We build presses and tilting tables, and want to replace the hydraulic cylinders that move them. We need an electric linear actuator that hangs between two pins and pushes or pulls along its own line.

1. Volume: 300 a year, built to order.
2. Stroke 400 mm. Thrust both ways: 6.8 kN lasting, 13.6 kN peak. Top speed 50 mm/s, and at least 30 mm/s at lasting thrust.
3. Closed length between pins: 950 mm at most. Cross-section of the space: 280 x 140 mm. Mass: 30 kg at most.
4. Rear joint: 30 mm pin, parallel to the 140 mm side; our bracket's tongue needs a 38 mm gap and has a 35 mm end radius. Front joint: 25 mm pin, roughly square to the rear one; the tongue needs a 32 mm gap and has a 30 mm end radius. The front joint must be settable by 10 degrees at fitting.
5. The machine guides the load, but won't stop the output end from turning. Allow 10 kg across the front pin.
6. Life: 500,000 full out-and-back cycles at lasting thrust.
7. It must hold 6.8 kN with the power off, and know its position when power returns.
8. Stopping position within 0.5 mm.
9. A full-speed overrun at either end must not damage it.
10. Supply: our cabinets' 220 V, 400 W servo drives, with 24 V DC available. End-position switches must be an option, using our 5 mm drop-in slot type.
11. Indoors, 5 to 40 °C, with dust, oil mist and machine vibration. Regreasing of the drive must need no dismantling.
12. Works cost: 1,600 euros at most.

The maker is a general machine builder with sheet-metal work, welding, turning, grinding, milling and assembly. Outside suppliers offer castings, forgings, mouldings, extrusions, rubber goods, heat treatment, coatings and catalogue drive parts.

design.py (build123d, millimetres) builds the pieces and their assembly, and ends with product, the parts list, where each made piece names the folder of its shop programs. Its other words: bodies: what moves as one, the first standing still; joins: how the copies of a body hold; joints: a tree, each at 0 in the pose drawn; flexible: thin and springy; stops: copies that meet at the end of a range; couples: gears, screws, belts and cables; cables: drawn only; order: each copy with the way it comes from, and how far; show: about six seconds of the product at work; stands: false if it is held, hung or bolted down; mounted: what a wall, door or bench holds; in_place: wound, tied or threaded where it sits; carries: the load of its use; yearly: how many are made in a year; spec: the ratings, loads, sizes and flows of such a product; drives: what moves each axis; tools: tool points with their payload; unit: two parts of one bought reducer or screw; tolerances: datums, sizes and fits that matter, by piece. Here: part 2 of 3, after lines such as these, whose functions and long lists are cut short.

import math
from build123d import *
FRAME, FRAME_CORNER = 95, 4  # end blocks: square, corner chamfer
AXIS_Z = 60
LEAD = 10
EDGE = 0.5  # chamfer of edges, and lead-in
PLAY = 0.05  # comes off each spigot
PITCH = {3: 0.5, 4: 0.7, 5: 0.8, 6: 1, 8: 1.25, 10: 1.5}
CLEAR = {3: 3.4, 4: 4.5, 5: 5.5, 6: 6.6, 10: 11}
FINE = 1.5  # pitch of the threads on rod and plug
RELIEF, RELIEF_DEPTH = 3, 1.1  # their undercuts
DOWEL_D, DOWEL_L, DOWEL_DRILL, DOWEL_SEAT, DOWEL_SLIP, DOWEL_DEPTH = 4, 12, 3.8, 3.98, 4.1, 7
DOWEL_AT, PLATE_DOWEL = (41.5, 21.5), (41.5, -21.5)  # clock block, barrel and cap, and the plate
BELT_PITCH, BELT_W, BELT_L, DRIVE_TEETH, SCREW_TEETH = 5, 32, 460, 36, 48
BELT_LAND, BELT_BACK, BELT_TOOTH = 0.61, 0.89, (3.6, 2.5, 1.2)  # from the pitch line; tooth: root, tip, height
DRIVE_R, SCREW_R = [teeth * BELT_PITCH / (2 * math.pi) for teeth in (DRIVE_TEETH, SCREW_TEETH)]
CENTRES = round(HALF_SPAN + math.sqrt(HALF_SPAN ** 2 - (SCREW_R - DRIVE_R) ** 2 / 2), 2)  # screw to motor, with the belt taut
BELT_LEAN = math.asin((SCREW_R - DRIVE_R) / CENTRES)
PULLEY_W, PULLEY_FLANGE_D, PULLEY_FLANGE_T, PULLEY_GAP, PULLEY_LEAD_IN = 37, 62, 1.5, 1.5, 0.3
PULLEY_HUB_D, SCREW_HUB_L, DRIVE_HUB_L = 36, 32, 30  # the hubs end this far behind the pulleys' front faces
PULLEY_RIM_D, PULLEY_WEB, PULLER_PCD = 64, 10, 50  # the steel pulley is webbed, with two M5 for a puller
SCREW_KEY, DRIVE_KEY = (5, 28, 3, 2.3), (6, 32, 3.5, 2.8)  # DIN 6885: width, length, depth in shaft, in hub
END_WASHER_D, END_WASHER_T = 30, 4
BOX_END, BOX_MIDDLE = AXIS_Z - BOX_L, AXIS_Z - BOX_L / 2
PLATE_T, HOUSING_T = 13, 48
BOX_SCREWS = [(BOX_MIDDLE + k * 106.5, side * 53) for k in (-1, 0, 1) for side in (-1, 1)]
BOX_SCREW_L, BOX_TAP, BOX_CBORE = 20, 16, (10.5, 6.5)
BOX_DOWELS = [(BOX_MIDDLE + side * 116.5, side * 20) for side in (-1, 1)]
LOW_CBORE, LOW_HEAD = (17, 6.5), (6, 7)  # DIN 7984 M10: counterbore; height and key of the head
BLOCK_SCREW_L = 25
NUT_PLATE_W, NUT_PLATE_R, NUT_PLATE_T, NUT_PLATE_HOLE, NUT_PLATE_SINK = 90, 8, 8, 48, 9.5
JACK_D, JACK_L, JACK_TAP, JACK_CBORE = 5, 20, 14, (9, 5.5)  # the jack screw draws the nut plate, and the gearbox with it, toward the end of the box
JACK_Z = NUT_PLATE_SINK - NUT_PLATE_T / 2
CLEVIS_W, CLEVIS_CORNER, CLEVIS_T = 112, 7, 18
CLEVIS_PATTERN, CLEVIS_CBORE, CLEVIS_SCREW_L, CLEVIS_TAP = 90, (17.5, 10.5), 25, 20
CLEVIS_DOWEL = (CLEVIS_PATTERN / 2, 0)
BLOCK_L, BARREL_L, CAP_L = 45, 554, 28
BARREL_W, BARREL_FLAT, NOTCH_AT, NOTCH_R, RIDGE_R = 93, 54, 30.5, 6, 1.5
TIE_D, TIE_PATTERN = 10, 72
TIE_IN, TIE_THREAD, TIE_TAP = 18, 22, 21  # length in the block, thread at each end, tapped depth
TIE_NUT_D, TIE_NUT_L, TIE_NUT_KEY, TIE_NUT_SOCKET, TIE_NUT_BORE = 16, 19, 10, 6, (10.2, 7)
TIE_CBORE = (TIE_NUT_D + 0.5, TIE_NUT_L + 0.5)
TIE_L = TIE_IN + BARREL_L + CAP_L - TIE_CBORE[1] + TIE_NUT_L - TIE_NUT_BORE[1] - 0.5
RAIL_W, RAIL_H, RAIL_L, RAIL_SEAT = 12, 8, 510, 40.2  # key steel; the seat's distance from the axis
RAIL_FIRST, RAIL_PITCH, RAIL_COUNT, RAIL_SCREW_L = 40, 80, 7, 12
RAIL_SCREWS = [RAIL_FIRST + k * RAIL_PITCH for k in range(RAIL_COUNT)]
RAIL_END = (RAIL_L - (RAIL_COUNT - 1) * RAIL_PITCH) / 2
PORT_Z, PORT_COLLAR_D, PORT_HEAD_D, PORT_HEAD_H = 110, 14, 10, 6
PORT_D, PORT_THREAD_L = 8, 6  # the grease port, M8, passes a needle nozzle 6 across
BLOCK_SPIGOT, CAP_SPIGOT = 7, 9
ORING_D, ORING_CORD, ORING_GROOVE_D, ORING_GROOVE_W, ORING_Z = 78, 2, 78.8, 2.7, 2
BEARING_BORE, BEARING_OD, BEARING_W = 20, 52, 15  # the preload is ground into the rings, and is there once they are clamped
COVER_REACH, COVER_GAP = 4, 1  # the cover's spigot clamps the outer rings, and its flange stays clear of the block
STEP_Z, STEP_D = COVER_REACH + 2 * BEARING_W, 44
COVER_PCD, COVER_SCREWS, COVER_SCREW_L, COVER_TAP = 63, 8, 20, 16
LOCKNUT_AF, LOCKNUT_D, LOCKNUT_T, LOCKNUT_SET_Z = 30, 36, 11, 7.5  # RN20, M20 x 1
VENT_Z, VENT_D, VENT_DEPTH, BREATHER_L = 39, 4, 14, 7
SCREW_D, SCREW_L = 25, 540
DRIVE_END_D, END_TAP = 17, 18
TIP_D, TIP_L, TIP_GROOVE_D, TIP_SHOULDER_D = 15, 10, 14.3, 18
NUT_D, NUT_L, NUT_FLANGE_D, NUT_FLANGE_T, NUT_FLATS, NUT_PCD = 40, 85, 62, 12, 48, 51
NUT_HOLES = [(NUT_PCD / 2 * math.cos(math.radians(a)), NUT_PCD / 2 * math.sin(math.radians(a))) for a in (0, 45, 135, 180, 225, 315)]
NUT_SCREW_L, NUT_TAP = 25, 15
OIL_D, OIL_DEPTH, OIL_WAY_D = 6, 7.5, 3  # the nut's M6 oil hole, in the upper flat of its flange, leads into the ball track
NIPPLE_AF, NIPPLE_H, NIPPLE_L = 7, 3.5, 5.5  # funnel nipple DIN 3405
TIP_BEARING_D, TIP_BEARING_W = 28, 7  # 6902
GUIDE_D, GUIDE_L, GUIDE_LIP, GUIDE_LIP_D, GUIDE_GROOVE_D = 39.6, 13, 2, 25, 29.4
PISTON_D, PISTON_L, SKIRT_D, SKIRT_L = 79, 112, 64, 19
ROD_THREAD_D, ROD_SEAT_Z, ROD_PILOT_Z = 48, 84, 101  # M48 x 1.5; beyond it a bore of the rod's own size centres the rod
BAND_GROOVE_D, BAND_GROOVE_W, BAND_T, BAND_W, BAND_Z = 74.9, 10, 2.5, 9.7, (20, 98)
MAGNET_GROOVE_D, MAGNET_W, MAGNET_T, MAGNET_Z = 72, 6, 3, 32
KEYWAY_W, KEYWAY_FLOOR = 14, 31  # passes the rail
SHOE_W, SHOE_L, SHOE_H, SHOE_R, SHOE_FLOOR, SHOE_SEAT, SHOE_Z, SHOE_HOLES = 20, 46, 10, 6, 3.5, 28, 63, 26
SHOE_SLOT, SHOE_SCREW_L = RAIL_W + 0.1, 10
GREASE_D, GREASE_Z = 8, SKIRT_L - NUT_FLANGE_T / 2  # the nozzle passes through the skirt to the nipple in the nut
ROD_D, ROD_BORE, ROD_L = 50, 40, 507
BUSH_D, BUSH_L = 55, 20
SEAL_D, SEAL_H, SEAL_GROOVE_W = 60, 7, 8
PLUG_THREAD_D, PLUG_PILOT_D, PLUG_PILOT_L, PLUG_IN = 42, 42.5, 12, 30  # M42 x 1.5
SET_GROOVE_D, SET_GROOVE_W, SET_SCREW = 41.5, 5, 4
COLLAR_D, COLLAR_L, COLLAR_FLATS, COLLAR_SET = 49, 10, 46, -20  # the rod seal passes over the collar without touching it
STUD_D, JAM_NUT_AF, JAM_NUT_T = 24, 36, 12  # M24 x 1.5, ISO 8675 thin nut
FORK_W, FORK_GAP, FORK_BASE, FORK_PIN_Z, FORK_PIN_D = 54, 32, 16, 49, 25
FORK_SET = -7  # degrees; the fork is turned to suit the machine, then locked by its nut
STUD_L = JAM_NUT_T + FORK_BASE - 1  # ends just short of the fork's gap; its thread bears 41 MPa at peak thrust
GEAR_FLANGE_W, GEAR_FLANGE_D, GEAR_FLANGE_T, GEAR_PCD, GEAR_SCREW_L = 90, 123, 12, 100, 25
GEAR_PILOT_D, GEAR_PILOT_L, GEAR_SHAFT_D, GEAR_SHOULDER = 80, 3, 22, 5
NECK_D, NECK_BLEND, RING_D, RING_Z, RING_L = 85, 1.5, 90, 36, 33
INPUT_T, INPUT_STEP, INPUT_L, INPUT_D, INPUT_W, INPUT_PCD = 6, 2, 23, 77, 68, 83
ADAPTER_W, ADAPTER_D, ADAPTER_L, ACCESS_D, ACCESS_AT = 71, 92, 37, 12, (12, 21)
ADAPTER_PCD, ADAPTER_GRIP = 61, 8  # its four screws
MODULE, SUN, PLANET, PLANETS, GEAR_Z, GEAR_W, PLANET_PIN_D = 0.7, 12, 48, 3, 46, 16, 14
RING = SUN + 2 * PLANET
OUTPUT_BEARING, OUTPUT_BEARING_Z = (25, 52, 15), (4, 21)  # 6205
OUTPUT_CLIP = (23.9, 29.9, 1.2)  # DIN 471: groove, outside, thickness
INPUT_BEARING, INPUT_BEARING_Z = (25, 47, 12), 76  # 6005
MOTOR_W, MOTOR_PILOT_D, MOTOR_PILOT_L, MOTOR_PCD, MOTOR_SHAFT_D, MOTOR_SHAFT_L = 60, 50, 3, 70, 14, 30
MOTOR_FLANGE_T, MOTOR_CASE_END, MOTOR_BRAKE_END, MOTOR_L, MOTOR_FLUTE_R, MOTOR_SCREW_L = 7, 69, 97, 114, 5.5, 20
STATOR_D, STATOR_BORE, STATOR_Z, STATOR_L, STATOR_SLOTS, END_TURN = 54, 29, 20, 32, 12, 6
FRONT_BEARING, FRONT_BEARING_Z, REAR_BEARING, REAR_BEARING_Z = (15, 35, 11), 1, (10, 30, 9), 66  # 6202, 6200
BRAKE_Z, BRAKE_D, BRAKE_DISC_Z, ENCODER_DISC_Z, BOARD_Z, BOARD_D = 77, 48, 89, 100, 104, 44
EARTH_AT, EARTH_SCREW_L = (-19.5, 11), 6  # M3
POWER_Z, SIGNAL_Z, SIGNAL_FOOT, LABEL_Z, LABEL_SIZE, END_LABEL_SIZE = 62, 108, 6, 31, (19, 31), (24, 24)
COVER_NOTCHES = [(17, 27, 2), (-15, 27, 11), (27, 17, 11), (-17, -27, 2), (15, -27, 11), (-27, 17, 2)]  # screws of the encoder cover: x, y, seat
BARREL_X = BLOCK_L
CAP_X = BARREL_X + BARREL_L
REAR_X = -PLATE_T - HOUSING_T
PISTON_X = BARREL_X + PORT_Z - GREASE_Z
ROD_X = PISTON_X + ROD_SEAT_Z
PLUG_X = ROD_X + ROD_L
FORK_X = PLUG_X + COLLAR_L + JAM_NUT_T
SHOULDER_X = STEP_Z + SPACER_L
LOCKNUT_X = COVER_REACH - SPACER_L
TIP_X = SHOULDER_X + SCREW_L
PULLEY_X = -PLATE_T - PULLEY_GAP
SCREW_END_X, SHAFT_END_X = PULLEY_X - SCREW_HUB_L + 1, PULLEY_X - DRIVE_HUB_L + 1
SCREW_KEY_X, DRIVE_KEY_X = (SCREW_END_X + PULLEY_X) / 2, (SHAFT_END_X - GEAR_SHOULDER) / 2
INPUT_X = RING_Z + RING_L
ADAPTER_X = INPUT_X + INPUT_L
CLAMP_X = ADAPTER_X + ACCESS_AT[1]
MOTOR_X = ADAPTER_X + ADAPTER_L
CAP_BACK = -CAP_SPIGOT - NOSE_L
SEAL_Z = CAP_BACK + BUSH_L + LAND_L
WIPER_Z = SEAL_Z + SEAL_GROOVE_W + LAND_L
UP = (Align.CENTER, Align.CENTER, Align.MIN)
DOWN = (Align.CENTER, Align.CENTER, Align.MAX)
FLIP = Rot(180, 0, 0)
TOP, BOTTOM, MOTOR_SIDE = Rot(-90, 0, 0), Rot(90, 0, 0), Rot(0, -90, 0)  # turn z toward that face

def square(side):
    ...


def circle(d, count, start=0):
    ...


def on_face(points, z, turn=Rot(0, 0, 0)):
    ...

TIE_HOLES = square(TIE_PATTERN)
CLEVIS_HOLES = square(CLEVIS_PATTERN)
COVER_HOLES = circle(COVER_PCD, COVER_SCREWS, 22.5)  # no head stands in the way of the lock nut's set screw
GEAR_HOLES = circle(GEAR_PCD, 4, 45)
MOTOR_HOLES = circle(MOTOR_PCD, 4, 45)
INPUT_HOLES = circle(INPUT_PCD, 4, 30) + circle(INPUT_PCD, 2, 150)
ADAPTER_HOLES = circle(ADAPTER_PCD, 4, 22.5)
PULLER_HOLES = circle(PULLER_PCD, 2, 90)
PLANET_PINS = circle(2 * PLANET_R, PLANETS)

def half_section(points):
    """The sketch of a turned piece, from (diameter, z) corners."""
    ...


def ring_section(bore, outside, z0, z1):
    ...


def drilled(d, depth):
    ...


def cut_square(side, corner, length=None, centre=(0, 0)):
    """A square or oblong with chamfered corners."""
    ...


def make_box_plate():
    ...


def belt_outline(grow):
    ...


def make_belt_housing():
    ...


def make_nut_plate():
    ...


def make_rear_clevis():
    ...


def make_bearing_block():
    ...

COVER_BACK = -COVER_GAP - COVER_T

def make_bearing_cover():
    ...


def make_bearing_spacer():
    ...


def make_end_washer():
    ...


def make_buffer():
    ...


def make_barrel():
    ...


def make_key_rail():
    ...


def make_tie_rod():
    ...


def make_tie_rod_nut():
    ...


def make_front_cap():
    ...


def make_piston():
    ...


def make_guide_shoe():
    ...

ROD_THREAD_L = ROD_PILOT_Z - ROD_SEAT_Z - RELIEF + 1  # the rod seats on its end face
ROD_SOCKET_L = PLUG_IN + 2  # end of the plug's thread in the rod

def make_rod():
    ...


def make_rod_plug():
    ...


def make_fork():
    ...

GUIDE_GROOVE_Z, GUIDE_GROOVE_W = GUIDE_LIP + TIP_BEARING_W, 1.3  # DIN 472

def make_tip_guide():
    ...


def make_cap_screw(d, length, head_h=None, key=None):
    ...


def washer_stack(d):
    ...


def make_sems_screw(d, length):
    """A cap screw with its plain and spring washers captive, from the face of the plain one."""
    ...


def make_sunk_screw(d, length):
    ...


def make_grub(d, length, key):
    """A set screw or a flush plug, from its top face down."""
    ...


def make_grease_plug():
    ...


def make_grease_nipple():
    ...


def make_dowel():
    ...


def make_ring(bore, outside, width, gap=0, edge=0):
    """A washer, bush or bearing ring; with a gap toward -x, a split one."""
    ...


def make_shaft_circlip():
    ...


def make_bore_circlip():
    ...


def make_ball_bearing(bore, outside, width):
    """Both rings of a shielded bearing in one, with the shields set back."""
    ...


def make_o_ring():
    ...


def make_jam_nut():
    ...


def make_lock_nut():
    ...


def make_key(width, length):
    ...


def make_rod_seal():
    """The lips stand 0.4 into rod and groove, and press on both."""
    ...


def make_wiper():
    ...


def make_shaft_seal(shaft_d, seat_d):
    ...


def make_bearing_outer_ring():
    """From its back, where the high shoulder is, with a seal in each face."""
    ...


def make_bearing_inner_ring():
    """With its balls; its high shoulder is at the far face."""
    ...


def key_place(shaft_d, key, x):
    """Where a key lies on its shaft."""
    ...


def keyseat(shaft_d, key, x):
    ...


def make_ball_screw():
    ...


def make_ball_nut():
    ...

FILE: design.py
# ---- Bought: belt and pulleys
def belt_point(s, h):
    """The point s along the pitch line, either way from the far side of the screw's pulley, and h outside it."""
    wrap, span = SCREW_R * (math.pi / 2 + BELT_LEAN), CENTRES * math.cos(BELT_LEAN)
    side, s = (1, s) if s <= BELT_L / 2 else (-1, BELT_L - s)
    if s > wrap + span:
        turn = math.pi / 2 + BELT_LEAN + (s - wrap - span) / DRIVE_R
        return -CENTRES + (DRIVE_R + h) * math.cos(turn), side * (DRIVE_R + h) * math.sin(turn)
    turn, run = min(s, wrap) / SCREW_R, max(s - wrap, 0)
    return (SCREW_R + h) * math.cos(turn) - run * math.cos(BELT_LEAN), side * ((SCREW_R + h) * math.sin(turn) - run * math.sin(BELT_LEAN))


def make_belt():
    root, tip, height = BELT_TOOTH
    tooth = [(-root / 2, 0), (-tip / 2, height), (tip / 2, height), (root / 2, 0)]
    with BuildPart() as belt:
        with BuildSketch(Plane.XY.offset(-BELT_W / 2)):
            add(belt_outline(BELT_BACK))
            Polygon(*[belt_point(k * BELT_PITCH + u, -BELT_LAND - h) for k in range(BELT_L // BELT_PITCH) for u, h in tooth], align=None, mode=Mode.SUBTRACT)
        extrude(amount=BELT_W)
    return belt.part


def pulley_outline(teeth):
    root, tip, height = BELT_TOOTH
    pitch_r = teeth * BELT_PITCH / (2 * math.pi)
    groove = [(-root / 2 - 0.1, 0), (-tip / 2 - 0.1, height), (tip / 2 + 0.1, height), (root / 2 + 0.1, 0)]
    rim = [((k * BELT_PITCH + u) / pitch_r, pitch_r - BELT_LAND - h) for k in range(teeth) for u, h in groove]
    with BuildSketch() as sketch:
        Polygon(*[(r * math.cos(a), r * math.sin(a)) for a, r in rim], align=None)
    return sketch.sketch


def pulley_bore(bore, front, hub_l):
    """The bore with its lead-in, and the recess behind the hub that takes the end washer."""
    return half_section([(0, front), (bore + 2 * PULLEY_LEAD_IN, front), (bore, front - PULLEY_LEAD_IN), (bore, -hub_l), (PULLEY_HUB_D, -hub_l), (PULLEY_HUB_D, -PULLEY_W), (0, -PULLEY_W)])


def keyway(bore, key):
    Box(bore / 2 + key[3], key[0], 4 * PULLEY_W, align=(Align.MIN, Align.CENTER, Align.CENTER), mode=Mode.SUBTRACT)


def make_drive_pulley():
    nose = -GEAR_SHOULDER - PULLEY_X
    with BuildPart() as pulley:
        extrude(pulley_outline(DRIVE_TEETH), -PULLEY_W)
        with Locations((0, 0, 0), (0, 0, PULLEY_FLANGE_T - PULLEY_W)):
            Cylinder(PULLEY_FLANGE_D / 2, PULLEY_FLANGE_T, align=DOWN)
        Cylinder(PULLEY_HUB_D / 2, nose, align=UP)
        revolve(pulley_bore(GEAR_SHAFT_D, nose, DRIVE_HUB_L), Axis.Z, mode=Mode.SUBTRACT)
        keyway(GEAR_SHAFT_D, DRIVE_KEY)
    return pulley.part


WEB_FRONT, WEB_BACK = (PULLEY_WEB - PULLEY_W) / 2, (-PULLEY_WEB - PULLEY_W) / 2


def make_screw_pulley():
    """It has no flanges, so that it slides into the belt."""
    with BuildPart() as pulley:
        extrude(pulley_outline(SCREW_TEETH), -PULLEY_W)
        for z0, z1 in ((WEB_FRONT, 0), (-PULLEY_W, WEB_BACK)):
            revolve(ring_section(PULLEY_HUB_D, PULLEY_RIM_D, z0, z1), Axis.Z, mode=Mode.SUBTRACT)
        revolve(pulley_bore(DRIVE_END_D, 0, SCREW_HUB_L), Axis.Z, mode=Mode.SUBTRACT)
        keyway(DRIVE_END_D, SCREW_KEY)
        with Locations(*PULLER_HOLES):
            drilled(5, PULLEY_W)
    return pulley.part


# ---- Bought: planetary gearbox, drawn from its output flange
def gear_outline(teeth, tip=1.0, root=1.25, thin=0.12):
    """Involute teeth with a gap on +x; tip and root in modules, thin in mm off each tooth."""
    r, angle = MODULE * teeth / 2, math.radians(20)
    base, points = r * math.cos(angle), []
    radii = [r - root * MODULE, r - 0.4 * MODULE, r + 0.3 * MODULE, r + tip * MODULE]
    leans = [math.acos(min(base / q, 1)) for q in radii]
    flank = [(q, (math.pi * MODULE / 2 - thin) / (2 * r) + math.tan(angle) - angle - math.tan(a) + a) for q, a in zip(radii, leans)]
    for k in range(teeth):
        middle = 2 * math.pi * (k + 0.5) / teeth
        points += [(q * math.cos(middle + a), q * math.sin(middle + a)) for q, a in [(q, -a) for q, a in flank] + flank[::-1]]
    with BuildSketch() as sketch:
        Polygon(*points, align=None)
    return sketch.sketch


def make_gearbox_flange():
    bore, seat, width = OUTPUT_BEARING
    first, second = OUTPUT_BEARING_Z
    with BuildPart() as flange:
        Box(GEAR_FLANGE_W, GEAR_FLANGE_W, GEAR_FLANGE_T, align=UP)
        Cylinder(GEAR_FLANGE_D / 2, GEAR_FLANGE_T, align=UP, mode=Mode.INTERSECT)
        Cylinder(NECK_D / 2, RING_Z, align=UP)
        fillet(flange.edges().filter_by(GeomType.CIRCLE).group_by(SortBy.RADIUS)[0].sort_by(Axis.Z)[0], NECK_BLEND)
        Cylinder(GEAR_PILOT_D / 2, GEAR_PILOT_L, align=DOWN)
        chamfer(flange.edges().sort_by(Axis.Z)[0], EDGE)
        revolve(half_section([(0, -GEAR_PILOT_L), (seat, -GEAR_PILOT_L), (seat, first + width), (seat - 6, first + width), (seat - 6, second),
                              (seat, second), (seat, RING_Z), (0, RING_Z)]), Axis.Z, mode=Mode.SUBTRACT)
        with Locations(*on_face(GEAR_HOLES, GEAR_FLANGE_T)):
            drilled(CLEAR[6], GEAR_FLANGE_T)
    return flange.part


def make_ring_gear():
    room = MODULE * (RING + 2.5) + 0.4
    with BuildPart() as ring:
        Cylinder(RING_D / 2, RING_L, align=UP)
        chamfer(ring.edges().filter_by(GeomType.CIRCLE), EDGE)
        Cylinder(room / 2, GEAR_Z - RING_Z, align=UP, mode=Mode.SUBTRACT)
        with Locations((0, 0, RING_L)):
            drilled(room, INPUT_X - GEAR_Z - GEAR_W)
        extrude(gear_outline(RING, 1.25, 0.9, -0.12), RING_L, mode=Mode.SUBTRACT)
        with Locations(*on_face(INPUT_HOLES, RING_L)):
            drilled(3, 12)
    return ring.part


def make_input_cover():
    bore, seat, width = INPUT_BEARING
    with BuildPart() as cover:
        Cylinder(INPUT_D / 2, INPUT_L, align=UP)
        Box(INPUT_W, INPUT_W, INPUT_L, align=UP, mode=Mode.INTERSECT)
        Cylinder(INPUT_D / 2, INPUT_T + INPUT_STEP, align=UP)
        revolve(half_section([(0, 0), (RING_D - 2 * EDGE, 0), (RING_D, EDGE), (RING_D, INPUT_T - EDGE), (RING_D - 2 * EDGE, INPUT_T), (0, INPUT_T)]), Axis.Z)
        with Locations(*on_face(INPUT_HOLES, INPUT_T)):
            drilled(CLEAR[3], INPUT_T)
        Hole(bore / 2 + 6)
        with Locations((0, 0, INPUT_L)):
            drilled(seat, ADAPTER_X - INPUT_BEARING_Z)
        with Locations(*on_face(ADAPTER_HOLES, INPUT_L)):
            drilled(4, 12)
    return cover.part


def make_motor_adapter():
    with BuildPart() as adapter:
        revolve(half_section([(MOTOR_PILOT_D, 0), (INPUT_D, 0), (ADAPTER_D, 4), (ADAPTER_D, ADAPTER_L), (MOTOR_PILOT_D, ADAPTER_L)]), Axis.Z)
        Box(ADAPTER_W, ADAPTER_W, ADAPTER_L, align=UP, mode=Mode.INTERSECT)
        with Locations(*on_face(MOTOR_HOLES, ADAPTER_L)):
            drilled(5, 14)
        with Locations(*on_face(ADAPTER_HOLES, ADAPTER_L)):
            drilled(CLEAR[4], ADAPTER_L)
            drilled(7.5, ADAPTER_L - ADAPTER_GRIP)
        with Locations(Pos(ACCESS_AT[0], ADAPTER_W / 2, ACCESS_AT[1]) * TOP):  # reaches the clamp screw
            drilled(ACCESS_D - 2, ADAPTER_W / 2)
    return adapter.part


def make_access_plug():
    with BuildPart() as plug:
        with BuildSketch(Plane.XZ):
            with BuildLine():
                Polyline((0, 1.6), (0, -5), (ACCESS_D / 2 - 1, -5), (ACCESS_D / 2 - 1, 0), (ACCESS_D / 2 + 0.7, 0))
                TangentArc((0, 1.6), (ACCESS_D / 2 + 0.7, 0), tangent=(1, 0))
            make_face()
        revolve(axis=Axis.Z)
    return plug.part


def make_planet_carrier():
    journal, end = OUTPUT_BEARING[0], GEAR_Z + GEAR_W
    with BuildPart() as carrier:
        revolve(half_section([(0, SHAFT_END_X), (GEAR_SHAFT_D - 1, SHAFT_END_X), (GEAR_SHAFT_D, SHAFT_END_X + EDGE), (GEAR_SHAFT_D, -GEAR_SHOULDER), (journal, -GEAR_SHOULDER), (journal, RING_Z),
                              (32, RING_Z), (32, RING_Z + 2), (70, RING_Z + 2), (70, GEAR_Z - 0.5), (0, GEAR_Z - 0.5)]), Axis.Z)
        with Locations(*on_face(PLANET_PINS, GEAR_Z - 0.5)):
            Cylinder((PLANET_PIN_D - PLAY) / 2, GEAR_W + 1, align=UP)
        with Locations(*on_face(circle(56, PLANETS, 60), GEAR_Z - 0.5)):
            Cylinder(6, GEAR_W + 1, align=UP)
        revolve(ring_section(16, 70, end + 0.5, end + 5.5), Axis.Z)
        revolve(ring_section(OUTPUT_CLIP[0], journal, OUTPUT_BEARING_Z[0] - OUTPUT_CLIP[2], OUTPUT_BEARING_Z[0]), Axis.Z, mode=Mode.SUBTRACT)
        extrude(keyseat(GEAR_SHAFT_D, DRIVE_KEY, DRIVE_KEY_X), GEAR_SHAFT_D, mode=Mode.SUBTRACT)
        with Locations(Pos(0, 0, SHAFT_END_X) * FLIP):
            drilled(6, END_TAP)
    return carrier.part


def make_planet():
    with BuildPart() as planet:
        extrude(gear_outline(PLANET, 0.9), GEAR_W)
        Hole(PLANET_PIN_D / 2)
    return planet.part


def make_sun_shaft():
    """Sun, input shaft and the slit hub that clamps the motor's shaft."""
    journal, clamp, start = INPUT_BEARING[0], CLAMP_X, GEAR_Z + GEAR_W
    with BuildPart() as shaft:
        extrude(gear_outline(SUN).moved(Pos(0, 0, GEAR_Z) * Rot(0, 0, 180 / SUN)), GEAR_W)
        revolve(half_section([(0, start), (6.5, start), (6.5, start + 0.5), (12, start + 2), (12, INPUT_X + 3), (journal, INPUT_X + 3), (journal, clamp - 7), (38, clamp - 7), (38, clamp + 7),
                              (MOTOR_SHAFT_D, clamp + 7), (MOTOR_SHAFT_D, MOTOR_X - MOTOR_SHAFT_L - 2), (0, MOTOR_X - MOTOR_SHAFT_L - 2)]), Axis.Z)
        with Locations((0, 0, clamp)):
            Box(20, 1.5, 14, align=(Align.MIN, Align.CENTER, Align.CENTER), mode=Mode.SUBTRACT)
        with Locations(Pos(ACCESS_AT[0], 20, clamp) * TOP):
            drilled(7.5, 14)
            drilled(CLEAR[4], 20)
            drilled(4, 36)
    return shaft.part


# ---- Bought: servo motor, drawn from its flange
def motor_section(z):
    with BuildSketch(Plane.XY.offset(z)) as section:
        Rectangle(MOTOR_W, MOTOR_W)
        with Locations(*square(MOTOR_PCD / math.sqrt(2) + 2 * MOTOR_FLUTE_R)):  # flutes that let a key reach the flange screws
            RectangleRounded(4 * MOTOR_FLUTE_R, 4 * MOTOR_FLUTE_R, MOTOR_FLUTE_R, mode=Mode.SUBTRACT)
        chamfer(section.vertices().group_by(SortBy.DISTANCE)[-1], 2)
    return section.sketch


def make_motor_flange():
    with BuildPart() as flange:
        extrude(cut_square(MOTOR_W, 2), MOTOR_FLANGE_T)
        Cylinder(MOTOR_PILOT_D / 2, MOTOR_PILOT_L, align=DOWN)
        Cylinder(STATOR_D / 2, FRONT_BEARING_Z + FRONT_BEARING[2], align=UP)
        Hole(MOTOR_SHAFT_D / 2 + 1)
        with Locations((0, 0, FRONT_BEARING_Z + FRONT_BEARING[2])):
            drilled(*FRONT_BEARING[1:])
        with Locations(*on_face(MOTOR_HOLES, MOTOR_FLANGE_T)):
            drilled(CLEAR[5], MOTOR_FLANGE_T)
    return flange.part


def make_motor_case():
    with BuildPart() as case:
        extrude(motor_section(MOTOR_FLANGE_T), MOTOR_CASE_END - MOTOR_FLANGE_T)
        with Locations((0, 0, MOTOR_CASE_END)):
            drilled(STATOR_D, MOTOR_CASE_END)
        with Locations(Pos(-MOTOR_W / 2, 0, POWER_Z) * MOTOR_SIDE):  # way of the leads
            Box(10, 16, 8, align=DOWN, mode=Mode.SUBTRACT)
    return case.part


def stator_slots():
    with BuildSketch(Plane.XY.offset(STATOR_Z)) as slots:
        with PolarLocations(STATOR_BORE / 2 + 5.5, STATOR_SLOTS):
            Trapezoid(7.5, 8, 75, rotation=90)
    return slots.sketch


def make_stator():
    with BuildPart() as stator:
        revolve(ring_section(STATOR_BORE, STATOR_D, STATOR_Z, STATOR_Z + STATOR_L), Axis.Z)
        extrude(stator_slots(), STATOR_L, mode=Mode.SUBTRACT)
    return stator.part


def make_winding():
    with BuildPart() as winding:
        extrude(stator_slots(), STATOR_L)
        for z in (STATOR_Z - END_TURN, STATOR_Z + STATOR_L):
            revolve(ring_section(STATOR_BORE + 2, STATOR_D - 4, z, z + END_TURN), Axis.Z)
    return winding.part


def make_rotor():
    front, end, tail = FRONT_BEARING_Z + FRONT_BEARING[2], STATOR_Z + STATOR_L, REAR_BEARING[0]
    with BuildPart() as rotor:
        revolve(half_section([(0, -MOTOR_SHAFT_L), (MOTOR_SHAFT_D - 1, -MOTOR_SHAFT_L), (MOTOR_SHAFT_D, EDGE - MOTOR_SHAFT_L), (MOTOR_SHAFT_D, FRONT_BEARING_Z), (FRONT_BEARING[0], FRONT_BEARING_Z),
                              (FRONT_BEARING[0], front), (19, front), (19, STATOR_Z), (STATOR_BORE - 1, STATOR_Z), (STATOR_BORE - 1, end), (15, end), (15, REAR_BEARING_Z), (tail, REAR_BEARING_Z),
                              (tail, ENCODER_DISC_Z + 2), (0, ENCODER_DISC_Z + 2)]), Axis.Z)
    return rotor.part


def make_brake_housing():
    with BuildPart() as housing:
        extrude(motor_section(MOTOR_CASE_END), MOTOR_BRAKE_END - MOTOR_CASE_END)
        revolve(ring_section(0, REAR_BEARING[1] + 5, REAR_BEARING_Z, MOTOR_CASE_END), Axis.Z)
        revolve(half_section([(0, REAR_BEARING_Z), (REAR_BEARING[1], REAR_BEARING_Z), (REAR_BEARING[1], BRAKE_Z - 2), (24, BRAKE_Z - 2), (24, BRAKE_Z), (STATOR_D - 1, BRAKE_Z),
                              (STATOR_D - 1, MOTOR_BRAKE_END - 2), (14, MOTOR_BRAKE_END - 2), (14, MOTOR_BRAKE_END), (0, MOTOR_BRAKE_END)]), Axis.Z, mode=Mode.SUBTRACT)
        with Locations((-21, 0, BRAKE_Z)):  # way of the brake's leads
            drilled(6, BRAKE_Z - MOTOR_CASE_END)
        with Locations(*on_face([EARTH_AT], MOTOR_CASE_END, FLIP)):
            drilled(3, EARTH_SCREW_L + 1)
    return housing.part


def make_brake():
    """Coil body and end plate, with the friction disc's room between the two."""
    with BuildPart() as brake:
        revolve(ring_section(16, BRAKE_D, BRAKE_Z, BRAKE_DISC_Z - 0.1), Axis.Z)
        revolve(ring_section(20, BRAKE_D, BRAKE_DISC_Z + 3.1, BRAKE_DISC_Z + 5), Axis.Z)
        with Locations(*on_face(circle(BRAKE_D - 4, 3), BRAKE_DISC_Z - 0.1)):
            Cylinder(1.5, 3.2, align=UP)
    return brake.part


def make_encoder_cover():
    depth = MOTOR_L - MOTOR_BRAKE_END
    with BuildPart() as cover:
        extrude(motor_section(MOTOR_BRAKE_END), depth - 1)
        with Locations((0, 0, MOTOR_L - 1)):
            Cone(MOTOR_W / 2 - 2, MOTOR_W / 2 - 3, 1, align=UP)
        with BuildSketch(Plane.XZ):  # foot of the encoder's socket
            Polygon((-MOTOR_W / 2, MOTOR_BRAKE_END + 2), (-MOTOR_W / 2, MOTOR_L - 1), (-MOTOR_W / 2 - SIGNAL_FOOT, MOTOR_L - 1), (-MOTOR_W / 2 - SIGNAL_FOOT, SIGNAL_Z - 5), align=None)
        extrude(amount=10, both=True)
        with Locations((0, 0, MOTOR_L - 3)):
            drilled(BOARD_D + 4, depth - 3)
        with Locations(Pos(-MOTOR_W / 2 - SIGNAL_FOOT, 0, SIGNAL_Z) * MOTOR_SIDE):
            drilled(5, 16)
        for x, y, seat in COVER_NOTCHES:
            with Locations((x, y, MOTOR_BRAKE_END + seat)):
                Cylinder(3.3, depth, align=UP, mode=Mode.SUBTRACT)
                add(make_cap_screw(2.5, 1.5))
    return cover.part


def make_encoder_board():
    with BuildPart() as board:
        revolve(ring_section(0, BOARD_D, BOARD_Z, BOARD_Z + 1.6), Axis.Z)
        with Locations(*on_face(circle(BOARD_D - 5, 3), BOARD_Z)):  # posts
            Cylinder(2, BOARD_Z - MOTOR_BRAKE_END, align=DOWN)
        with Locations((0, 13, BOARD_Z)):  # read head
            Box(8, 6, 2, align=DOWN)
        with Locations((4, -6, BOARD_Z + 1.6), (4, 9, BOARD_Z + 1.6)):  # processor and line driver
            Box(9, 7, 1.5, align=UP)
        with Locations((-12, 0, BOARD_Z + 1.6)):  # header
            Box(5, 12, 4.5, align=UP)
    return board.part


def make_socket(foot, shell, pins):
    """A keyed motor socket: foot and shell as (length, width, height), and a row of pins."""
    with BuildPart() as socket:
        Box(*foot, align=UP)
        with Locations((0, 0, foot[2])):
            Box(*shell, align=UP)
            Box(shell[0] - 2, shell[1] - 2, shell[2], align=UP, mode=Mode.SUBTRACT)
            with Locations((shell[0] / 2, 0, 0)):
                Box(1.5, 3, shell[2], align=UP)
            with GridLocations(1, (shell[1] - 3) / pins, 1, pins):
                Cylinder(0.4, shell[2] - 1, align=UP)
    return socket.part


def make_rating_plate(size):
    with BuildPart() as plate:
        with BuildSketch():
            RectangleRounded(*size, 1.5)
        extrude(amount=0.3)
    return plate.part


def axis(x, y=0):
    return Location(Plane(origin=(x, y, AXIS_Z), x_dir=(0, 1, 0), z_dir=(1, 0, 0)))


def drive(x):
    return axis(x, -CENTRES)


def point(place, x=0, y=0, z=0):
    return [round(v, 3) for v in (place * Pos(x, y, z)).position]


if __name__ == "__main__":
    gearbox, motor, barrel, cap, piston = drive(0), drive(MOTOR_X), axis(BARREL_X), axis(CAP_X), axis(PISTON_X)
    clevis, guide = axis(REAR_X) * FLIP, axis(TIP_X + TIP_BEARING_W + GUIDE_LIP) * FLIP
    shoe = piston * Pos(-SHOE_SEAT, 0, SHOE_Z) * MOTOR_SIDE
    port = barrel * Pos(0, BARREL_W / 2, PORT_Z) * TOP
    pair = [axis(COVER_REACH + BEARING_W) * FLIP, axis(COVER_REACH + BEARING_W)]
    shaft_ends = [axis(PULLEY_X - SCREW_HUB_L) * FLIP, drive(PULLEY_X - DRIVE_HUB_L) * FLIP]
    dowels = [axis(0) * Pos(*PLATE_DOWEL), barrel * Pos(*DOWEL_AT), cap * Pos(*DOWEL_AT), *[axis(-PLATE_T) * Pos(*p) for p in BOX_DOWELS], axis(REAR_X) * Pos(*CLEVIS_DOWEL)]
    tie_rod, tie_nut, spacer, end_washer, buffer = make_tie_rod(), make_tie_rod_nut(), make_bearing_spacer(), make_end_washer(), make_buffer()
    outer_ring, inner_ring, planet, dowel, o_ring = make_bearing_outer_ring(), make_bearing_inner_ring(), make_planet(), make_dowel(), make_o_ring()
    band = make_ring(BAND_GROOVE_D, BAND_GROOVE_D + 2 * BAND_T, BAND_W, KEYWAY_W)
    m6 = make_cap_screw(6, BOX_SCREW_L)
    assembly = Compound(children=[
        axis(0) * make_bearing_block(),  # Bearing block-1
        axis(-PLATE_T) * make_box_plate(),  # Box plate-1
        axis(-PLATE_T) * make_belt_housing(),  # Belt housing-1
        clevis * make_rear_clevis(),  # Rear clevis-1
        barrel * make_barrel(),  # Barrel-1
        cap * make_front_cap(),  # Front cap-1
        *[place * tie_rod for place in [barrel * p for p in on_face(TIE_HOLES, -TIE_IN)]],  # Tie rod
        *[cap * p * tie_nut for p in on_face(TIE_HOLES, CAP_L - TIE_CBORE[1])],  # Tie rod nut
        barrel * Pos(-RAIL_SEAT, 0, RAIL_FIRST - RAIL_END + RAIL_L / 2) * MOTOR_SIDE * make_key_rail(),  # Key rail-1
        *[barrel * Pos(-BARREL_W / 2, 0, z) * MOTOR_SIDE * make_sunk_screw(5, RAIL_SCREW_L) for z in RAIL_SCREWS],  # Rail screw, thread lock
        port * make_grease_plug(),  # Grease port plug-1
        *[place * Pos(0, 0, -DOWEL_L / 2) * dowel for place in dowels],  # Dowel
        *[place * Pos(0, 0, ORING_Z + ORING_GROOVE_W / 2) * o_ring for place in (barrel, cap * FLIP)],  # O-ring
        *[place * buffer for place in (axis(BARREL_X + BLOCK_SPIGOT), axis(CAP_X - CAP_SPIGOT) * FLIP)],  # Buffer
        axis(VENT_Z) * Pos(0, -FRAME / 2) * BOTTOM * make_grub(8, BREATHER_L, 4),  # Breather-1
        cap * Pos(0, 0, CAP_BACK) * make_ring(ROD_D, BUSH_D, BUSH_L, edge=0.8),  # Rod bush-1
        cap * Pos(0, 0, SEAL_Z + SEAL_GROOVE_W) * FLIP * make_rod_seal(),  # Rod seal-1
        cap * Pos(0, 0, WIPER_Z) * make_wiper(),  # Wiper-1
        *[axis(LOW_CBORE[1] - PLATE_T) * p * make_cap_screw(10, BLOCK_SCREW_L, *LOW_HEAD) for p in on_face(TIE_HOLES, 0, FLIP)],  # Block screw
        *[axis(0) * p * m6 for p in on_face(BOX_SCREWS, -BOX_CBORE[1])],  # Housing screw
        *[clevis * p * make_cap_screw(10, CLEVIS_SCREW_L) for p in on_face(CLEVIS_HOLES, CLEVIS_T - CLEVIS_CBORE[1])],  # Clevis screw

        *[place * outer_ring for place in pair],  # Thrust bearing outer ring
        *[place * inner_ring for place in pair],  # Thrust bearing inner ring
        axis(0) * make_bearing_cover(),  # Bearing cover-1
        *[axis(0) * p * make_cap_screw(5, COVER_SCREW_L) for p in on_face(COVER_HOLES, COVER_BACK, FLIP)],  # Cover screw, thread lock
        axis(0) * make_ball_screw(),  # Ball screw-1
        *[axis(x) * spacer for x in (STEP_Z, LOCKNUT_X)],  # Bearing spacer
        axis(LOCKNUT_X) * FLIP * make_lock_nut(),  # Lock nut-1
        axis(LOCKNUT_X - LOCKNUT_SET_Z) * Pos(0, BEARING_BORE / 2 + SET_SCREW) * TOP * make_grub(SET_SCREW, SET_SCREW, 2),  # Lock nut set screw-1
        axis(TIP_X) * make_ring(TIP_D, TIP_D + 4.2, TIP_BEARING_W),  # Tip bearing inner ring-1
        axis(TIP_X) * make_ring(TIP_D + 4.4, TIP_BEARING_D, TIP_BEARING_W, edge=0.3),  # Tip bearing outer ring-1
        guide * make_tip_guide(),  # Tip guide-1
        axis(TIP_X + TIP_BEARING_W) * make_shaft_circlip(),  # Shaft circlip-1
        guide * Pos(0, 0, GUIDE_GROOVE_Z) * make_bore_circlip(),  # Bore circlip-1

        piston * make_piston(),  # Piston-1
        piston * Pos(0, 0, SKIRT_L) * make_ball_nut(),  # Ball nut-1
        piston * Pos(0, NUT_FLATS / 2, GREASE_Z) * TOP * make_grease_nipple(),  # Grease nipple-1
        *[piston * p * make_cap_screw(6, NUT_SCREW_L) for p in on_face(NUT_HOLES, SKIRT_L - NUT_FLANGE_T, FLIP)],  # Nut screw, thread lock
        *[piston * Pos(0, 0, z + (BAND_GROOVE_W - BAND_W) / 2) * band for z in BAND_Z],  # Wear band
        piston * Pos(0, 0, MAGNET_Z) * make_ring(MAGNET_GROOVE_D, MAGNET_GROOVE_D + 2 * MAGNET_T, MAGNET_W, KEYWAY_W),  # Magnet strip-1
        shoe * make_guide_shoe(),  # Guide shoe-1
        *[shoe * Pos(side * SHOE_HOLES / 2, 0, SHOE_FLOOR) * make_sunk_screw(4, SHOE_SCREW_L) for side in (-1, 1)],  # Shoe screw, thread lock
        axis(ROD_X) * make_rod(),  # Rod-1
        axis(PLUG_X) * Rot(0, 0, COLLAR_SET) * make_rod_plug(),  # Rod plug-1
        axis(PLUG_X - PLUG_PILOT_L / 2) * Pos(0, -SET_GROOVE_D / 2 - SET_SCREW) * BOTTOM * make_grub(SET_SCREW, SET_SCREW, 2),  # Plug set screw-1
        axis(PLUG_X + COLLAR_L) * make_jam_nut(),  # Fork lock nut-1

        axis(FORK_X) * Rot(0, 0, FORK_SET) * make_fork(),  # Fork-1

        axis(PULLEY_X) * make_screw_pulley(),  # Screw pulley-1
        drive(PULLEY_X) * make_drive_pulley(),  # Drive pulley-1
        axis(PULLEY_X - PULLEY_W / 2) * make_belt(),  # Belt-1
        axis(0) * key_place(DRIVE_END_D, SCREW_KEY, SCREW_KEY_X) * make_key(*SCREW_KEY[:2]),  # Screw key-1
        gearbox * key_place(GEAR_SHAFT_D, DRIVE_KEY, DRIVE_KEY_X) * make_key(*DRIVE_KEY[:2]),  # Drive key-1
        *[place * end_washer for place in shaft_ends],  # End washer
        *[place * Pos(0, 0, END_WASHER_T) * m6 for place in shaft_ends],  # End screw, thread lock
        drive(NUT_PLATE_SINK - PLATE_T - NUT_PLATE_T) * make_nut_plate(),  # Nut plate-1
        axis(JACK_Z - PLATE_T) * Pos(BOX_END + JACK_CBORE[1], 0) * MOTOR_SIDE * make_cap_screw(JACK_D, JACK_L),  # Belt jack screw-1
        *[gearbox * p * make_sems_screw(6, GEAR_SCREW_L) for p in on_face(GEAR_HOLES, GEAR_FLANGE_T)],  # Gearbox screw

        gearbox * make_gearbox_flange(),  # Gearbox flange-1
        drive(RING_Z) * make_ring_gear(),  # Ring gear-1
        drive(INPUT_X) * make_input_cover(),  # Gearbox input cover-1
        *[drive(INPUT_X) * p * make_cap_screw(3, 16) for p in on_face(INPUT_HOLES, INPUT_T)],  # Input cover bolt
        drive(ADAPTER_X) * make_motor_adapter(),  # Motor adapter-1
        *[drive(ADAPTER_X) * p * make_cap_screw(4, 16) for p in on_face(ADAPTER_HOLES, ADAPTER_GRIP)],  # Adapter screw
        drive(ADAPTER_X) * Pos(ACCESS_AT[0], ADAPTER_W / 2, ACCESS_AT[1]) * TOP * make_access_plug(),  # Access plug-1
        *[drive(z) * make_ball_bearing(*OUTPUT_BEARING) for z in OUTPUT_BEARING_Z],  # Output bearing
        drive(-GEAR_PILOT_L) * make_shaft_seal(*OUTPUT_BEARING[:2]),  # Output shaft seal-1
        drive(OUTPUT_BEARING_Z[0]) * FLIP * make_ring(*OUTPUT_CLIP, 2),  # Output circlip-1
        drive(INPUT_BEARING_Z) * make_ball_bearing(*INPUT_BEARING),  # Input bearing-1
        gearbox * make_planet_carrier(),  # Planet carrier-1
        *[gearbox * p * planet for p in on_face(PLANET_PINS, GEAR_Z)],  # Planet
        gearbox * make_sun_shaft(),  # Sun shaft-1
        drive(ADAPTER_X) * Pos(ACCESS_AT[0], 6, ACCESS_AT[1]) * TOP * make_cap_screw(4, 16),  # Hub clamp bolt-1

        motor * make_motor_flange(),  # Motor flange-1
        motor * make_motor_case(),  # Motor case-1
        motor * make_stator(),  # Motor stator-1
        motor * make_winding(),  # Motor winding-1
        motor * make_rotor(),  # Motor rotor-1
        motor * Pos(0, 0, FRONT_BEARING_Z) * make_ball_bearing(*FRONT_BEARING),  # Motor front bearing-1
        motor * Pos(0, 0, REAR_BEARING_Z) * make_ball_bearing(*REAR_BEARING),  # Motor rear bearing-1
        motor * make_brake_housing(),  # Brake housing-1
        motor * Pos(*EARTH_AT, MOTOR_CASE_END) * FLIP * make_ring(3.2, 6, 0.8),  # Earth terminal-1
        motor * Pos(*EARTH_AT, MOTOR_CASE_END - 0.8) * FLIP * make_cap_screw(3, EARTH_SCREW_L),  # Earth screw-1
        motor * make_brake(),  # Brake-1
        motor * Pos(0, 0, BRAKE_DISC_Z) * make_ring(REAR_BEARING[0], BRAKE_D - 9, 3),  # Brake disc-1
        motor * Pos(0, 0, ENCODER_DISC_Z) * make_ring(REAR_BEARING[0], BOARD_D - 11, 1.5),  # Encoder disc-1
        motor * make_encoder_board(),  # Encoder board-1
        motor * make_encoder_cover(),  # Encoder cover-1
        motor * Pos(-MOTOR_W / 2, 0, POWER_Z) * MOTOR_SIDE * make_socket((15, 22, 4), (9, 18, 6), 6),  # Power socket-1
        motor * Pos(-MOTOR_W / 2 - SIGNAL_FOOT, 0, SIGNAL_Z) * MOTOR_SIDE * make_socket((8, 16, 1), (6, 14, 3.5), 7),  # Encoder socket-1
        motor * Pos(0, MOTOR_W / 2, LABEL_Z) * TOP * make_rating_plate(LABEL_SIZE),  # Rating plate-1
        motor * Pos(0, 0, MOTOR_L) * make_rating_plate(END_LABEL_SIZE),  # Encoder rating plate-1
        *[motor * p * make_sems_screw(5, MOTOR_SCREW_L) for p in on_face(MOTOR_HOLES, MOTOR_FLANGE_T)],  # Motor screw
    ])


def made(folder, material, finish, threads=()):
    return {"folder": folder, "material": material, "finish": finish, **({"threads": list(threads)} if threads else {})}


def bought(name, material, finish, grams, threads=()):
    return {"bought": name, "material": material, "finish": finish, "grams": grams, **({"threads": list(threads)} if threads else {})}


def thread(male, d, pitch, z0, z1, at=(0, 0)):
    return {"male": male, "d": d, "pitch": pitch, "from": [*at, z0], "to": [*at, z1]}


def cross_thread(d, y0, y1, z):
    return {"male": False, "d": d, "pitch": PITCH[d], "from": [0, y0, z], "to": [0, y1, z]}


def copies(name, count):
    return [f"{name}-{k + 1}" for k in range(count)]


def put(names, way, travel):
    return {"put": [names] if isinstance(names, str) else names, "from": way, "travel": travel}


FRONT, REAR, ABOVE, BELOW, NEAR, FAR = [1, 0, 0], [-1, 0, 0], [0, 0, 1], [0, 0, -1], [0, -1, 0], [0, 1, 0]
ALUMINIUM, BLACK_ANODISED, BLACKENED, CHAMPAGNE, MOTOR_BLACK = "aluminium 6061-T6", "#3c3c42 anodised aluminium", "blackened steel", "#d9ceae anodised aluminium", "#222226 paint"
MOTOR = "AC servo motor, 60 mm flange, 400 W, 220 V, 1.27 N m at 3000 rpm, top speed 5000 rpm, with 24 V spring brake 1.5 N m and 17-bit multi-turn absolute encoder"
GEARBOX = "planetary gearbox, size 90, 10:1, 50 N m, backlash 5 arcmin, with adapter for a 60 mm servo motor"
BALL_SCREW = f"ball screw and nut 25 x 10, grade C7, thread {SCREW_L} long, ends machined, journal 20 h5, 29 kN"
THRUST_BEARING = "angular contact ball bearing 7304 B 2RS, 20 x 52 x 15, 40 degrees, 20 kN, sealed and greased for life, matched back to back with light preload"
# Gearbox and belt reduce 13.3 to 1. The rated thrust takes 1.21 of the motor's 1.27 N m, with 150 N of drag at the rod, 0.4 N m at the screw, 0.2 N m in the gearbox,
# and 0.9 x 0.97 x 0.97 for screw, belt and gears. It lasts up to 37.5 mm/s (3000 rpm); the top speed (4000 rpm) is for traversing and short pushes.
# The drive limits the torque to 2.2 N m, the peak thrust. That pulls the belt with 650 N, and the motor's own peak of 3.8 N m with 1220 N; its teeth bear 1350 N.
THRUST, PEAK_THRUST, SPEED = 6800, 13600, 50  # N, N, mm/s
GEARBOX_FIXED = ["Gearbox flange-1", "Ring gear-1", "Gearbox input cover-1", *copies("Output bearing", 2), "Output shaft seal-1", "Input bearing-1"]
GEARBOX_ALL = [*GEARBOX_FIXED, "Planet carrier-1", "Output circlip-1", *copies("Planet", PLANETS), "Sun shaft-1"]
MOTOR_TURNING = ["Motor rotor-1", "Brake disc-1", "Encoder disc-1"]
MOTOR_ALL = ["Motor flange-1", "Motor case-1", "Motor stator-1", "Motor winding-1", "Motor front bearing-1", "Motor rear bearing-1", "Brake housing-1", "Brake-1", "Encoder board-1", "Encoder cover-1",
             "Earth terminal-1", "Earth screw-1", "Power socket-1", "Encoder socket-1", "Rating plate-1", "Encoder rating plate-1", *MOTOR_TURNING]
SOCKET_X, WINDING_END = -MOTOR_W / 2, STATOR_Z + STATOR_L + END_TURN
GEAR_SCREW_OUT = GEAR_SCREW_L - washer_stack(6) + 0.3  # a gearbox screw is clear of the flange after this travel


def lead(d, colour, *way):
    """A lead inside the motor, through (x, y, z, direction): the point in the motor's own coordinates, the direction in the product's."""
    return {"d": d, "finish": f"{colour} plastic", "through": [["frame", point(drive(MOTOR_X), x, y, z), heading] for x, y, z, heading in way]}


product = {
    "name": "Fold-back servo electric cylinder (linear actuator)",
    "yearly": 300,
    "pieces": {
        "Bearing block": made("bearing_block", ALUMINIUM, BLACK_ANODISED, [thread(False, TIE_D, PITCH[TIE_D], BLOCK_L, BLOCK_L - TIE_TAP, p) for p in TIE_HOLES]),
        "Box plate": made("box_plate", ALUMINIUM, BLACK_ANODISED),
        "Belt housing": made("belt_housing", ALUMINIUM, BLACK_ANODISED),
        "Rear clevis": made("rear_clevis", "steel C45", BLACKENED),
        "Barrel": made("barrel", "aluminium 6063-T6", "#e6e6e2 anodised aluminium"),
        "Front cap": made("front_cap", ALUMINIUM, BLACK_ANODISED),
        "Tie rod": made("tie_rod", "steel C45", "chrome", [thread(True, TIE_D, PITCH[TIE_D], 0, TIE_THREAD), thread(True, TIE_D, PITCH[TIE_D], TIE_L - TIE_THREAD, TIE_L)]),
        "Tie rod nut": made("tie_rod_nut", "free-cutting steel 11SMnPb30", "zinc steel", [thread(False, TIE_D, PITCH[TIE_D], 0, TIE_NUT_L - TIE_NUT_BORE[1])]),
        "Key rail": made("key_rail", "steel C45", "bright steel"),
        "Buffer": made("buffer", "rubber NBR", "black rubber"),
        "Bearing cover": made("bearing_cover", "alloy steel 42CrMo4", BLACKENED),
        "Bearing spacer": made("bearing_spacer", "steel C45", "ground steel"),
        "Tip guide": made("tip_guide", "acetal (POM)", "white plastic"),
        "Piston": made("piston", ALUMINIUM, "aluminium", [thread(False, ROD_THREAD_D, FINE, ROD_SEAT_Z + RELIEF, ROD_PILOT_Z)]),
        "Guide shoe": made("guide_shoe", "phosphor bronze", "bronze"),
        "Rod": made("rod", "stainless steel 304", "chrome", [thread(True, ROD_THREAD_D, FINE, 0, ROD_THREAD_L), thread(False, PLUG_THREAD_D, FINE, ROD_L - ROD_SOCKET_L, ROD_L - PLUG_PILOT_L - 1)]),
        "Rod plug": made("rod_plug", "steel C45", BLACKENED, [thread(True, PLUG_THREAD_D, FINE, -PLUG_IN, -PLUG_PILOT_L - RELIEF), thread(True, STUD_D, FINE, COLLAR_L + RELIEF, COLLAR_L + STUD_L)]),
        "Fork": made("fork", "steel C45", "#7b7e84 phosphated steel", [thread(False, STUD_D, FINE, 0, FORK_BASE)]),
        "End washer": made("end_washer", "free-cutting steel 11SMnPb30", BLACKENED),
        "Nut plate": made("nut_plate", "mild steel S235", "zinc steel"),

        "Rail screw, thread lock": {"bought": f"ISO10642 M5x{RAIL_SCREW_L}", "finish": "zinc steel"},
        "Shoe screw, thread lock": {"bought": f"ISO10642 M4x{SHOE_SCREW_L}"},
        "Grease port plug": bought("collared screw plug M8, hexagon socket, nickel plated", "brass", "nickel", 7, [thread(True, PORT_D, PITCH[PORT_D], 0, -PORT_THREAD_L)]),
        "Grease nipple": bought("funnel grease nipple M6, DIN 3405 A", "steel", "zinc steel", 2, [thread(True, OIL_D, PITCH[OIL_D], 0, -NIPPLE_L)]),
        "Dowel": {"bought": f"ISO2338 {DOWEL_D}x{DOWEL_L}"},
        "Block screw": bought(f"low-head socket cap screw DIN 7984 M10 x {BLOCK_SCREW_L}, 10.9", "steel", BLACKENED, 23, [thread(True, 10, PITCH[10], 0, -BLOCK_SCREW_L)]),
        "Housing screw": {"bought": f"ISO4762 M6x{BOX_SCREW_L}", "finish": BLACKENED},
        "End screw, thread lock": {"bought": f"ISO4762 M6x{BOX_SCREW_L}", "finish": BLACKENED},
        "Clevis screw": {"bought": f"ISO4762 M10x{CLEVIS_SCREW_L}", "finish": BLACKENED},
        "Cover screw, thread lock": {"bought": f"ISO4762 M5x{COVER_SCREW_L}", "finish": BLACKENED},
        "Nut screw, thread lock": {"bought": f"ISO4762 M6x{NUT_SCREW_L}", "finish": BLACKENED},
        "Belt jack screw": {"bought": f"ISO4762 M{JACK_D}x{JACK_L}", "finish": BLACKENED},
        "Gearbox screw": bought(f"socket cap screw M6 x {GEAR_SCREW_L}, 12.9, with captive spring washer and plain washer", "steel", BLACKENED, 10, [thread(True, 6, PITCH[6], 0, washer_stack(6) - GEAR_SCREW_L)]),
        "Motor screw": bought(f"socket cap screw M5 x {MOTOR_SCREW_L}, 12.9, with captive spring washer and plain washer", "steel", BLACKENED, 5.7, [thread(True, 5, PITCH[5], 0, washer_stack(5) - MOTOR_SCREW_L)]),
        "Plug set screw": {"bought": f"ISO4026 M{SET_SCREW}x{SET_SCREW}"},
        "Fork lock nut": bought("thin hexagon nut ISO 8675 M24 x 1.5", "steel", "grey steel", 62, [thread(False, STUD_D, FINE, 0, JAM_NUT_T)]),
        "Lock nut": bought("ball screw lock nut RN20, M20 x 1, 30 square x 11", "steel", BLACKENED, 45,
                           [thread(False, BEARING_BORE, 1, 0, LOCKNUT_T), cross_thread(SET_SCREW, -LOCKNUT_AF / 2, -BEARING_BORE / 2, LOCKNUT_SET_Z)]),
        "Lock nut set screw": bought(f"set screw M{SET_SCREW} x {SET_SCREW} with brass tip", "steel", BLACKENED, 0.3, [thread(True, SET_SCREW, PITCH[SET_SCREW], 0, -SET_SCREW)]),
        "Shaft circlip": {**bought("shaft circlip DIN 471 15 x 1, groove 14.3 x 1.1", "spring steel", BLACKENED, 0.7), "flexible": True},
        "Bore circlip": {**bought("bore circlip DIN 472 28 x 1.2, groove 29.4 x 1.3", "spring steel", BLACKENED, 1.8), "flexible": True},
        "Screw key": bought("parallel key DIN 6885 A 5 x 5 x 28", "steel", "bright steel", 5.3),
        "Drive key": bought("parallel key DIN 6885 A 6 x 6 x 32", "steel", "bright steel", 8.7),

        "O-ring": {"bought": f"ORING {ORING_D}x{ORING_CORD}"},
        "Breather": bought("flush breather plug M8, sintered bronze filter, with pre-applied thread lock", "sintered bronze", "bronze", 2, [thread(True, 8, PITCH[8], 0, -BREATHER_L)]),
        "Rod bush": bought("wrapped composite bush 50 x 55 x 20", "mild steel strip with sintered bronze and PTFE lining", "bronze", 62),
        "Rod seal": bought("rod seal 50 x 60 x 7, polyurethane u-cup", "polyurethane rubber", "blue rubber", 6),
        "Wiper": bought("wiper seal 50 x 58 x 4 / 7, nbr", "rubber", "black rubber", 3),
        "Wear band": bought("piston guide band 9.7 x 2.5, bronze-filled PTFE tape", "PTFE", "#c9b98a plastic", 16),
        "Magnet strip": bought("flexible magnet strip 6 x 3, rubber-bonded ferrite", "rubber", "#4a3c36 rubber", 14),
        "Thrust bearing outer ring": bought(THRUST_BEARING, "bearing steel 100Cr6", "ground steel", 72),
        "Thrust bearing inner ring": bought(THRUST_BEARING, "bearing steel 100Cr6", "ground steel", 75),
        "Tip bearing inner ring": {"bought": "BEARING 6902"},
        "Tip bearing outer ring": {"bought": "BEARING 6902"},
        "Ball screw": bought(BALL_SCREW, "bearing steel", "bright steel", 2050, [thread(True, SCREW_D, LEAD, SHOULDER_X, TIP_X - 3), thread(True, BEARING_BORE, 1, PULLEY_X, LOCKNUT_X + 2), thread(False, 6, PITCH[6], SCREW_END_X, SCREW_END_X + END_TAP)]),
        "Ball nut": bought(BALL_SCREW, "bearing steel", "grey steel", 572, [thread(False, SCREW_D, LEAD, 2 - NUT_FLANGE_T, NUT_L - NUT_FLANGE_T - 2),
                                                                            cross_thread(OIL_D, NUT_FLATS / 2, NUT_FLATS / 2 - OIL_DEPTH, -NUT_FLANGE_T / 2)]),
        "Screw pulley": bought(f"timing pulley AT5, {SCREW_TEETH} teeth, {BELT_W} mm belt, steel, without flanges, bore 17 H7, keyway P9", "steel C45", BLACKENED, 670,
                               [thread(False, 5, PITCH[5], WEB_BACK, WEB_FRONT, p) for p in PULLER_HOLES]),
        "Drive pulley": bought(f"timing pulley AT5, {DRIVE_TEETH} teeth, {BELT_W} mm belt, flanged, bore 22 H7, keyway P9, with hub", "aluminium 6061", "aluminium", 210),
        "Belt": {**bought(f"timing belt AT5, 5 mm pitch, {BELT_W} wide, endless, {BELT_L} long, polyurethane with steel cords", "polyurethane rubber", "#d8d5c8 rubber", 50), "flexible": True},

        "Gearbox flange": bought(GEARBOX, "aluminium", MOTOR_BLACK, 500),
        "Ring gear": bought(GEARBOX, "alloy steel", "#d9ceae paint", 440, [thread(False, 3, PITCH[3], RING_L, RING_L - 12, p) for p in INPUT_HOLES]),
        "Gearbox input cover": bought(GEARBOX, "aluminium", CHAMPAGNE, 200, [thread(False, 4, PITCH[4], INPUT_L, INPUT_L - 12, p) for p in ADAPTER_HOLES]),
        "Input cover bolt": {"bought": "ISO4762 M3x16", "finish": "nickel"},
        "Adapter screw": {"bought": "ISO4762 M4x16", "finish": BLACKENED},
        "Motor adapter": bought(GEARBOX, "aluminium", MOTOR_BLACK, 280, [thread(False, 5, PITCH[5], ADAPTER_L, ADAPTER_L - 14, p) for p in MOTOR_HOLES]),
        "Access plug": bought("domed hole plug 10, nylon", "plastic", "#38383c plastic", 1),
        "Output bearing": bought(GEARBOX, "bearing steel", "ground steel", 128),
        "Output shaft seal": bought(GEARBOX, "rubber", "black rubber", 10),
        "Output circlip": bought(GEARBOX, "spring steel", BLACKENED, 2),
        "Input bearing": bought(GEARBOX, "bearing steel", "ground steel", 80),
        "Planet carrier": bought(GEARBOX, "alloy steel", "bright steel", 720, [thread(False, 6, PITCH[6], SHAFT_END_X, SHAFT_END_X + END_TAP)]),
        "Planet": bought(GEARBOX, "case-hardened steel", "grey steel", 90),
        "Sun shaft": bought(GEARBOX, "case-hardened steel", "bright steel", 230, [{"male": False, "d": 4, "pitch": PITCH[4], "from": [ACCESS_AT[0], -1, CLAMP_X], "to": [ACCESS_AT[0], -12, CLAMP_X]}]),
        "Hub clamp bolt": {"bought": "ISO4762 M4x16", "finish": BLACKENED},

        "Motor flange": bought(MOTOR, "aluminium", MOTOR_BLACK, 80),
        "Motor case": bought(MOTOR, "aluminium", MOTOR_BLACK, 140),
        "Motor stator": bought(MOTOR, "electrical steel", "grey steel", 280),
        "Motor winding": bought(MOTOR, "copper", "copper", 190),
        "Motor rotor": bought(MOTOR, "steel", "bright steel", 260),
        "Motor front bearing": bought(MOTOR, "bearing steel", "ground steel", 45),
        "Motor rear bearing": bought(MOTOR, "bearing steel", "ground steel", 32),
        "Brake housing": bought(MOTOR, "aluminium", "#19191c paint", 120, [thread(False, 3, PITCH[3], MOTOR_CASE_END, MOTOR_CASE_END + EARTH_SCREW_L + 1, EARTH_AT)]),
        "Earth terminal": bought(MOTOR, "copper", "copper", 0.14),
        "Earth screw": bought(MOTOR, "steel", "zinc steel", 0.7, [thread(True, 3, PITCH[3], 0, -EARTH_SCREW_L)]),
        "Brake": bought(MOTOR, "steel", "zinc steel", 180),
        "Brake disc": bought(MOTOR, "friction lining", "#6b5a45 plastic", 10),
        "Encoder disc": bought(MOTOR, "glass", "chrome", 3),
        "Encoder board": bought(MOTOR, "FR4", "green plastic", 9),
        "Encoder cover": bought(MOTOR, "plastic", "#333336 plastic", 35),
        "Power socket": bought(MOTOR, "plastic", "black plastic", 6),
        "Encoder socket": bought(MOTOR, "plastic", "black plastic", 2),
        "Rating plate": bought(MOTOR, "polyester", "white plastic", 0.2),
        "Encoder rating plate": bought(MOTOR, "polyester", "white plastic", 0.2),
    },
    "bodies": {
        "frame": ["Bearing block-1"],
        "rod": ["Piston-1", "Ball nut-1", "Grease nipple-1", *copies("Nut screw, thread lock", len(NUT_HOLES)), *copies("Wear band", 2), "Magnet strip-1", "Guide shoe-1", *copies("Shoe screw, thread lock", 2),
                "Rod-1", "Rod plug-1", "Plug set screw-1", "Fork lock nut-1", "Fork-1"],
        "screw": ["Ball screw-1", *copies("Thrust bearing inner ring", 2), *copies("Bearing spacer", 2), "Lock nut-1", "Lock nut set screw-1", "Tip bearing inner ring-1", "Shaft circlip-1",
                  "Screw pulley-1", "Screw key-1", "End washer-1", "End screw, thread lock-1"],
        "tip guide": ["Tip guide-1", "Tip bearing outer ring-1", "Bore circlip-1"],
        "carrier": ["Planet carrier-1", "Output circlip-1", "Drive pulley-1", "Drive key-1", "End washer-2", "End screw, thread lock-2"],
        **{f"planet {k + 1}": [f"Planet-{k + 1}"] for k in range(PLANETS)},
        "rotor": [*MOTOR_TURNING, "Sun shaft-1", "Hub clamp bolt-1"],
    },
    "joins": [
        ["Dowel-1", "Bearing block-1", "press"], ["Dowel-2", "Bearing block-1", "press"], ["Dowel-3", "Front cap-1", "press"],
        *[[f"Dowel-{k}", "Belt housing-1", "press"] for k in (4, 5, 6)],
        ["Buffer-1", "Bearing block-1", "glue"], ["Buffer-2", "Front cap-1", "glue"], ["Magnet strip-1", "Piston-1", "glue"],
        ["Rod-1", "Piston-1", "glue"], ["Rod plug-1", "Rod-1", "glue"],  # both are screwed home, with a thread lock that seals and can be undone
        ["Rod bush-1", "Front cap-1", "press"], ["Access plug-1", "Motor adapter-1", "press"],  # sold oversize, drawn as fitted
        ["Rod seal-1", "Front cap-1", "press"],  # folded into a closed groove, where its own squeeze holds it
        ["Tip bearing outer ring-1", "Tip guide-1", "press"], ["Sun shaft-1", "Motor rotor-1", "clamp"],
    ],
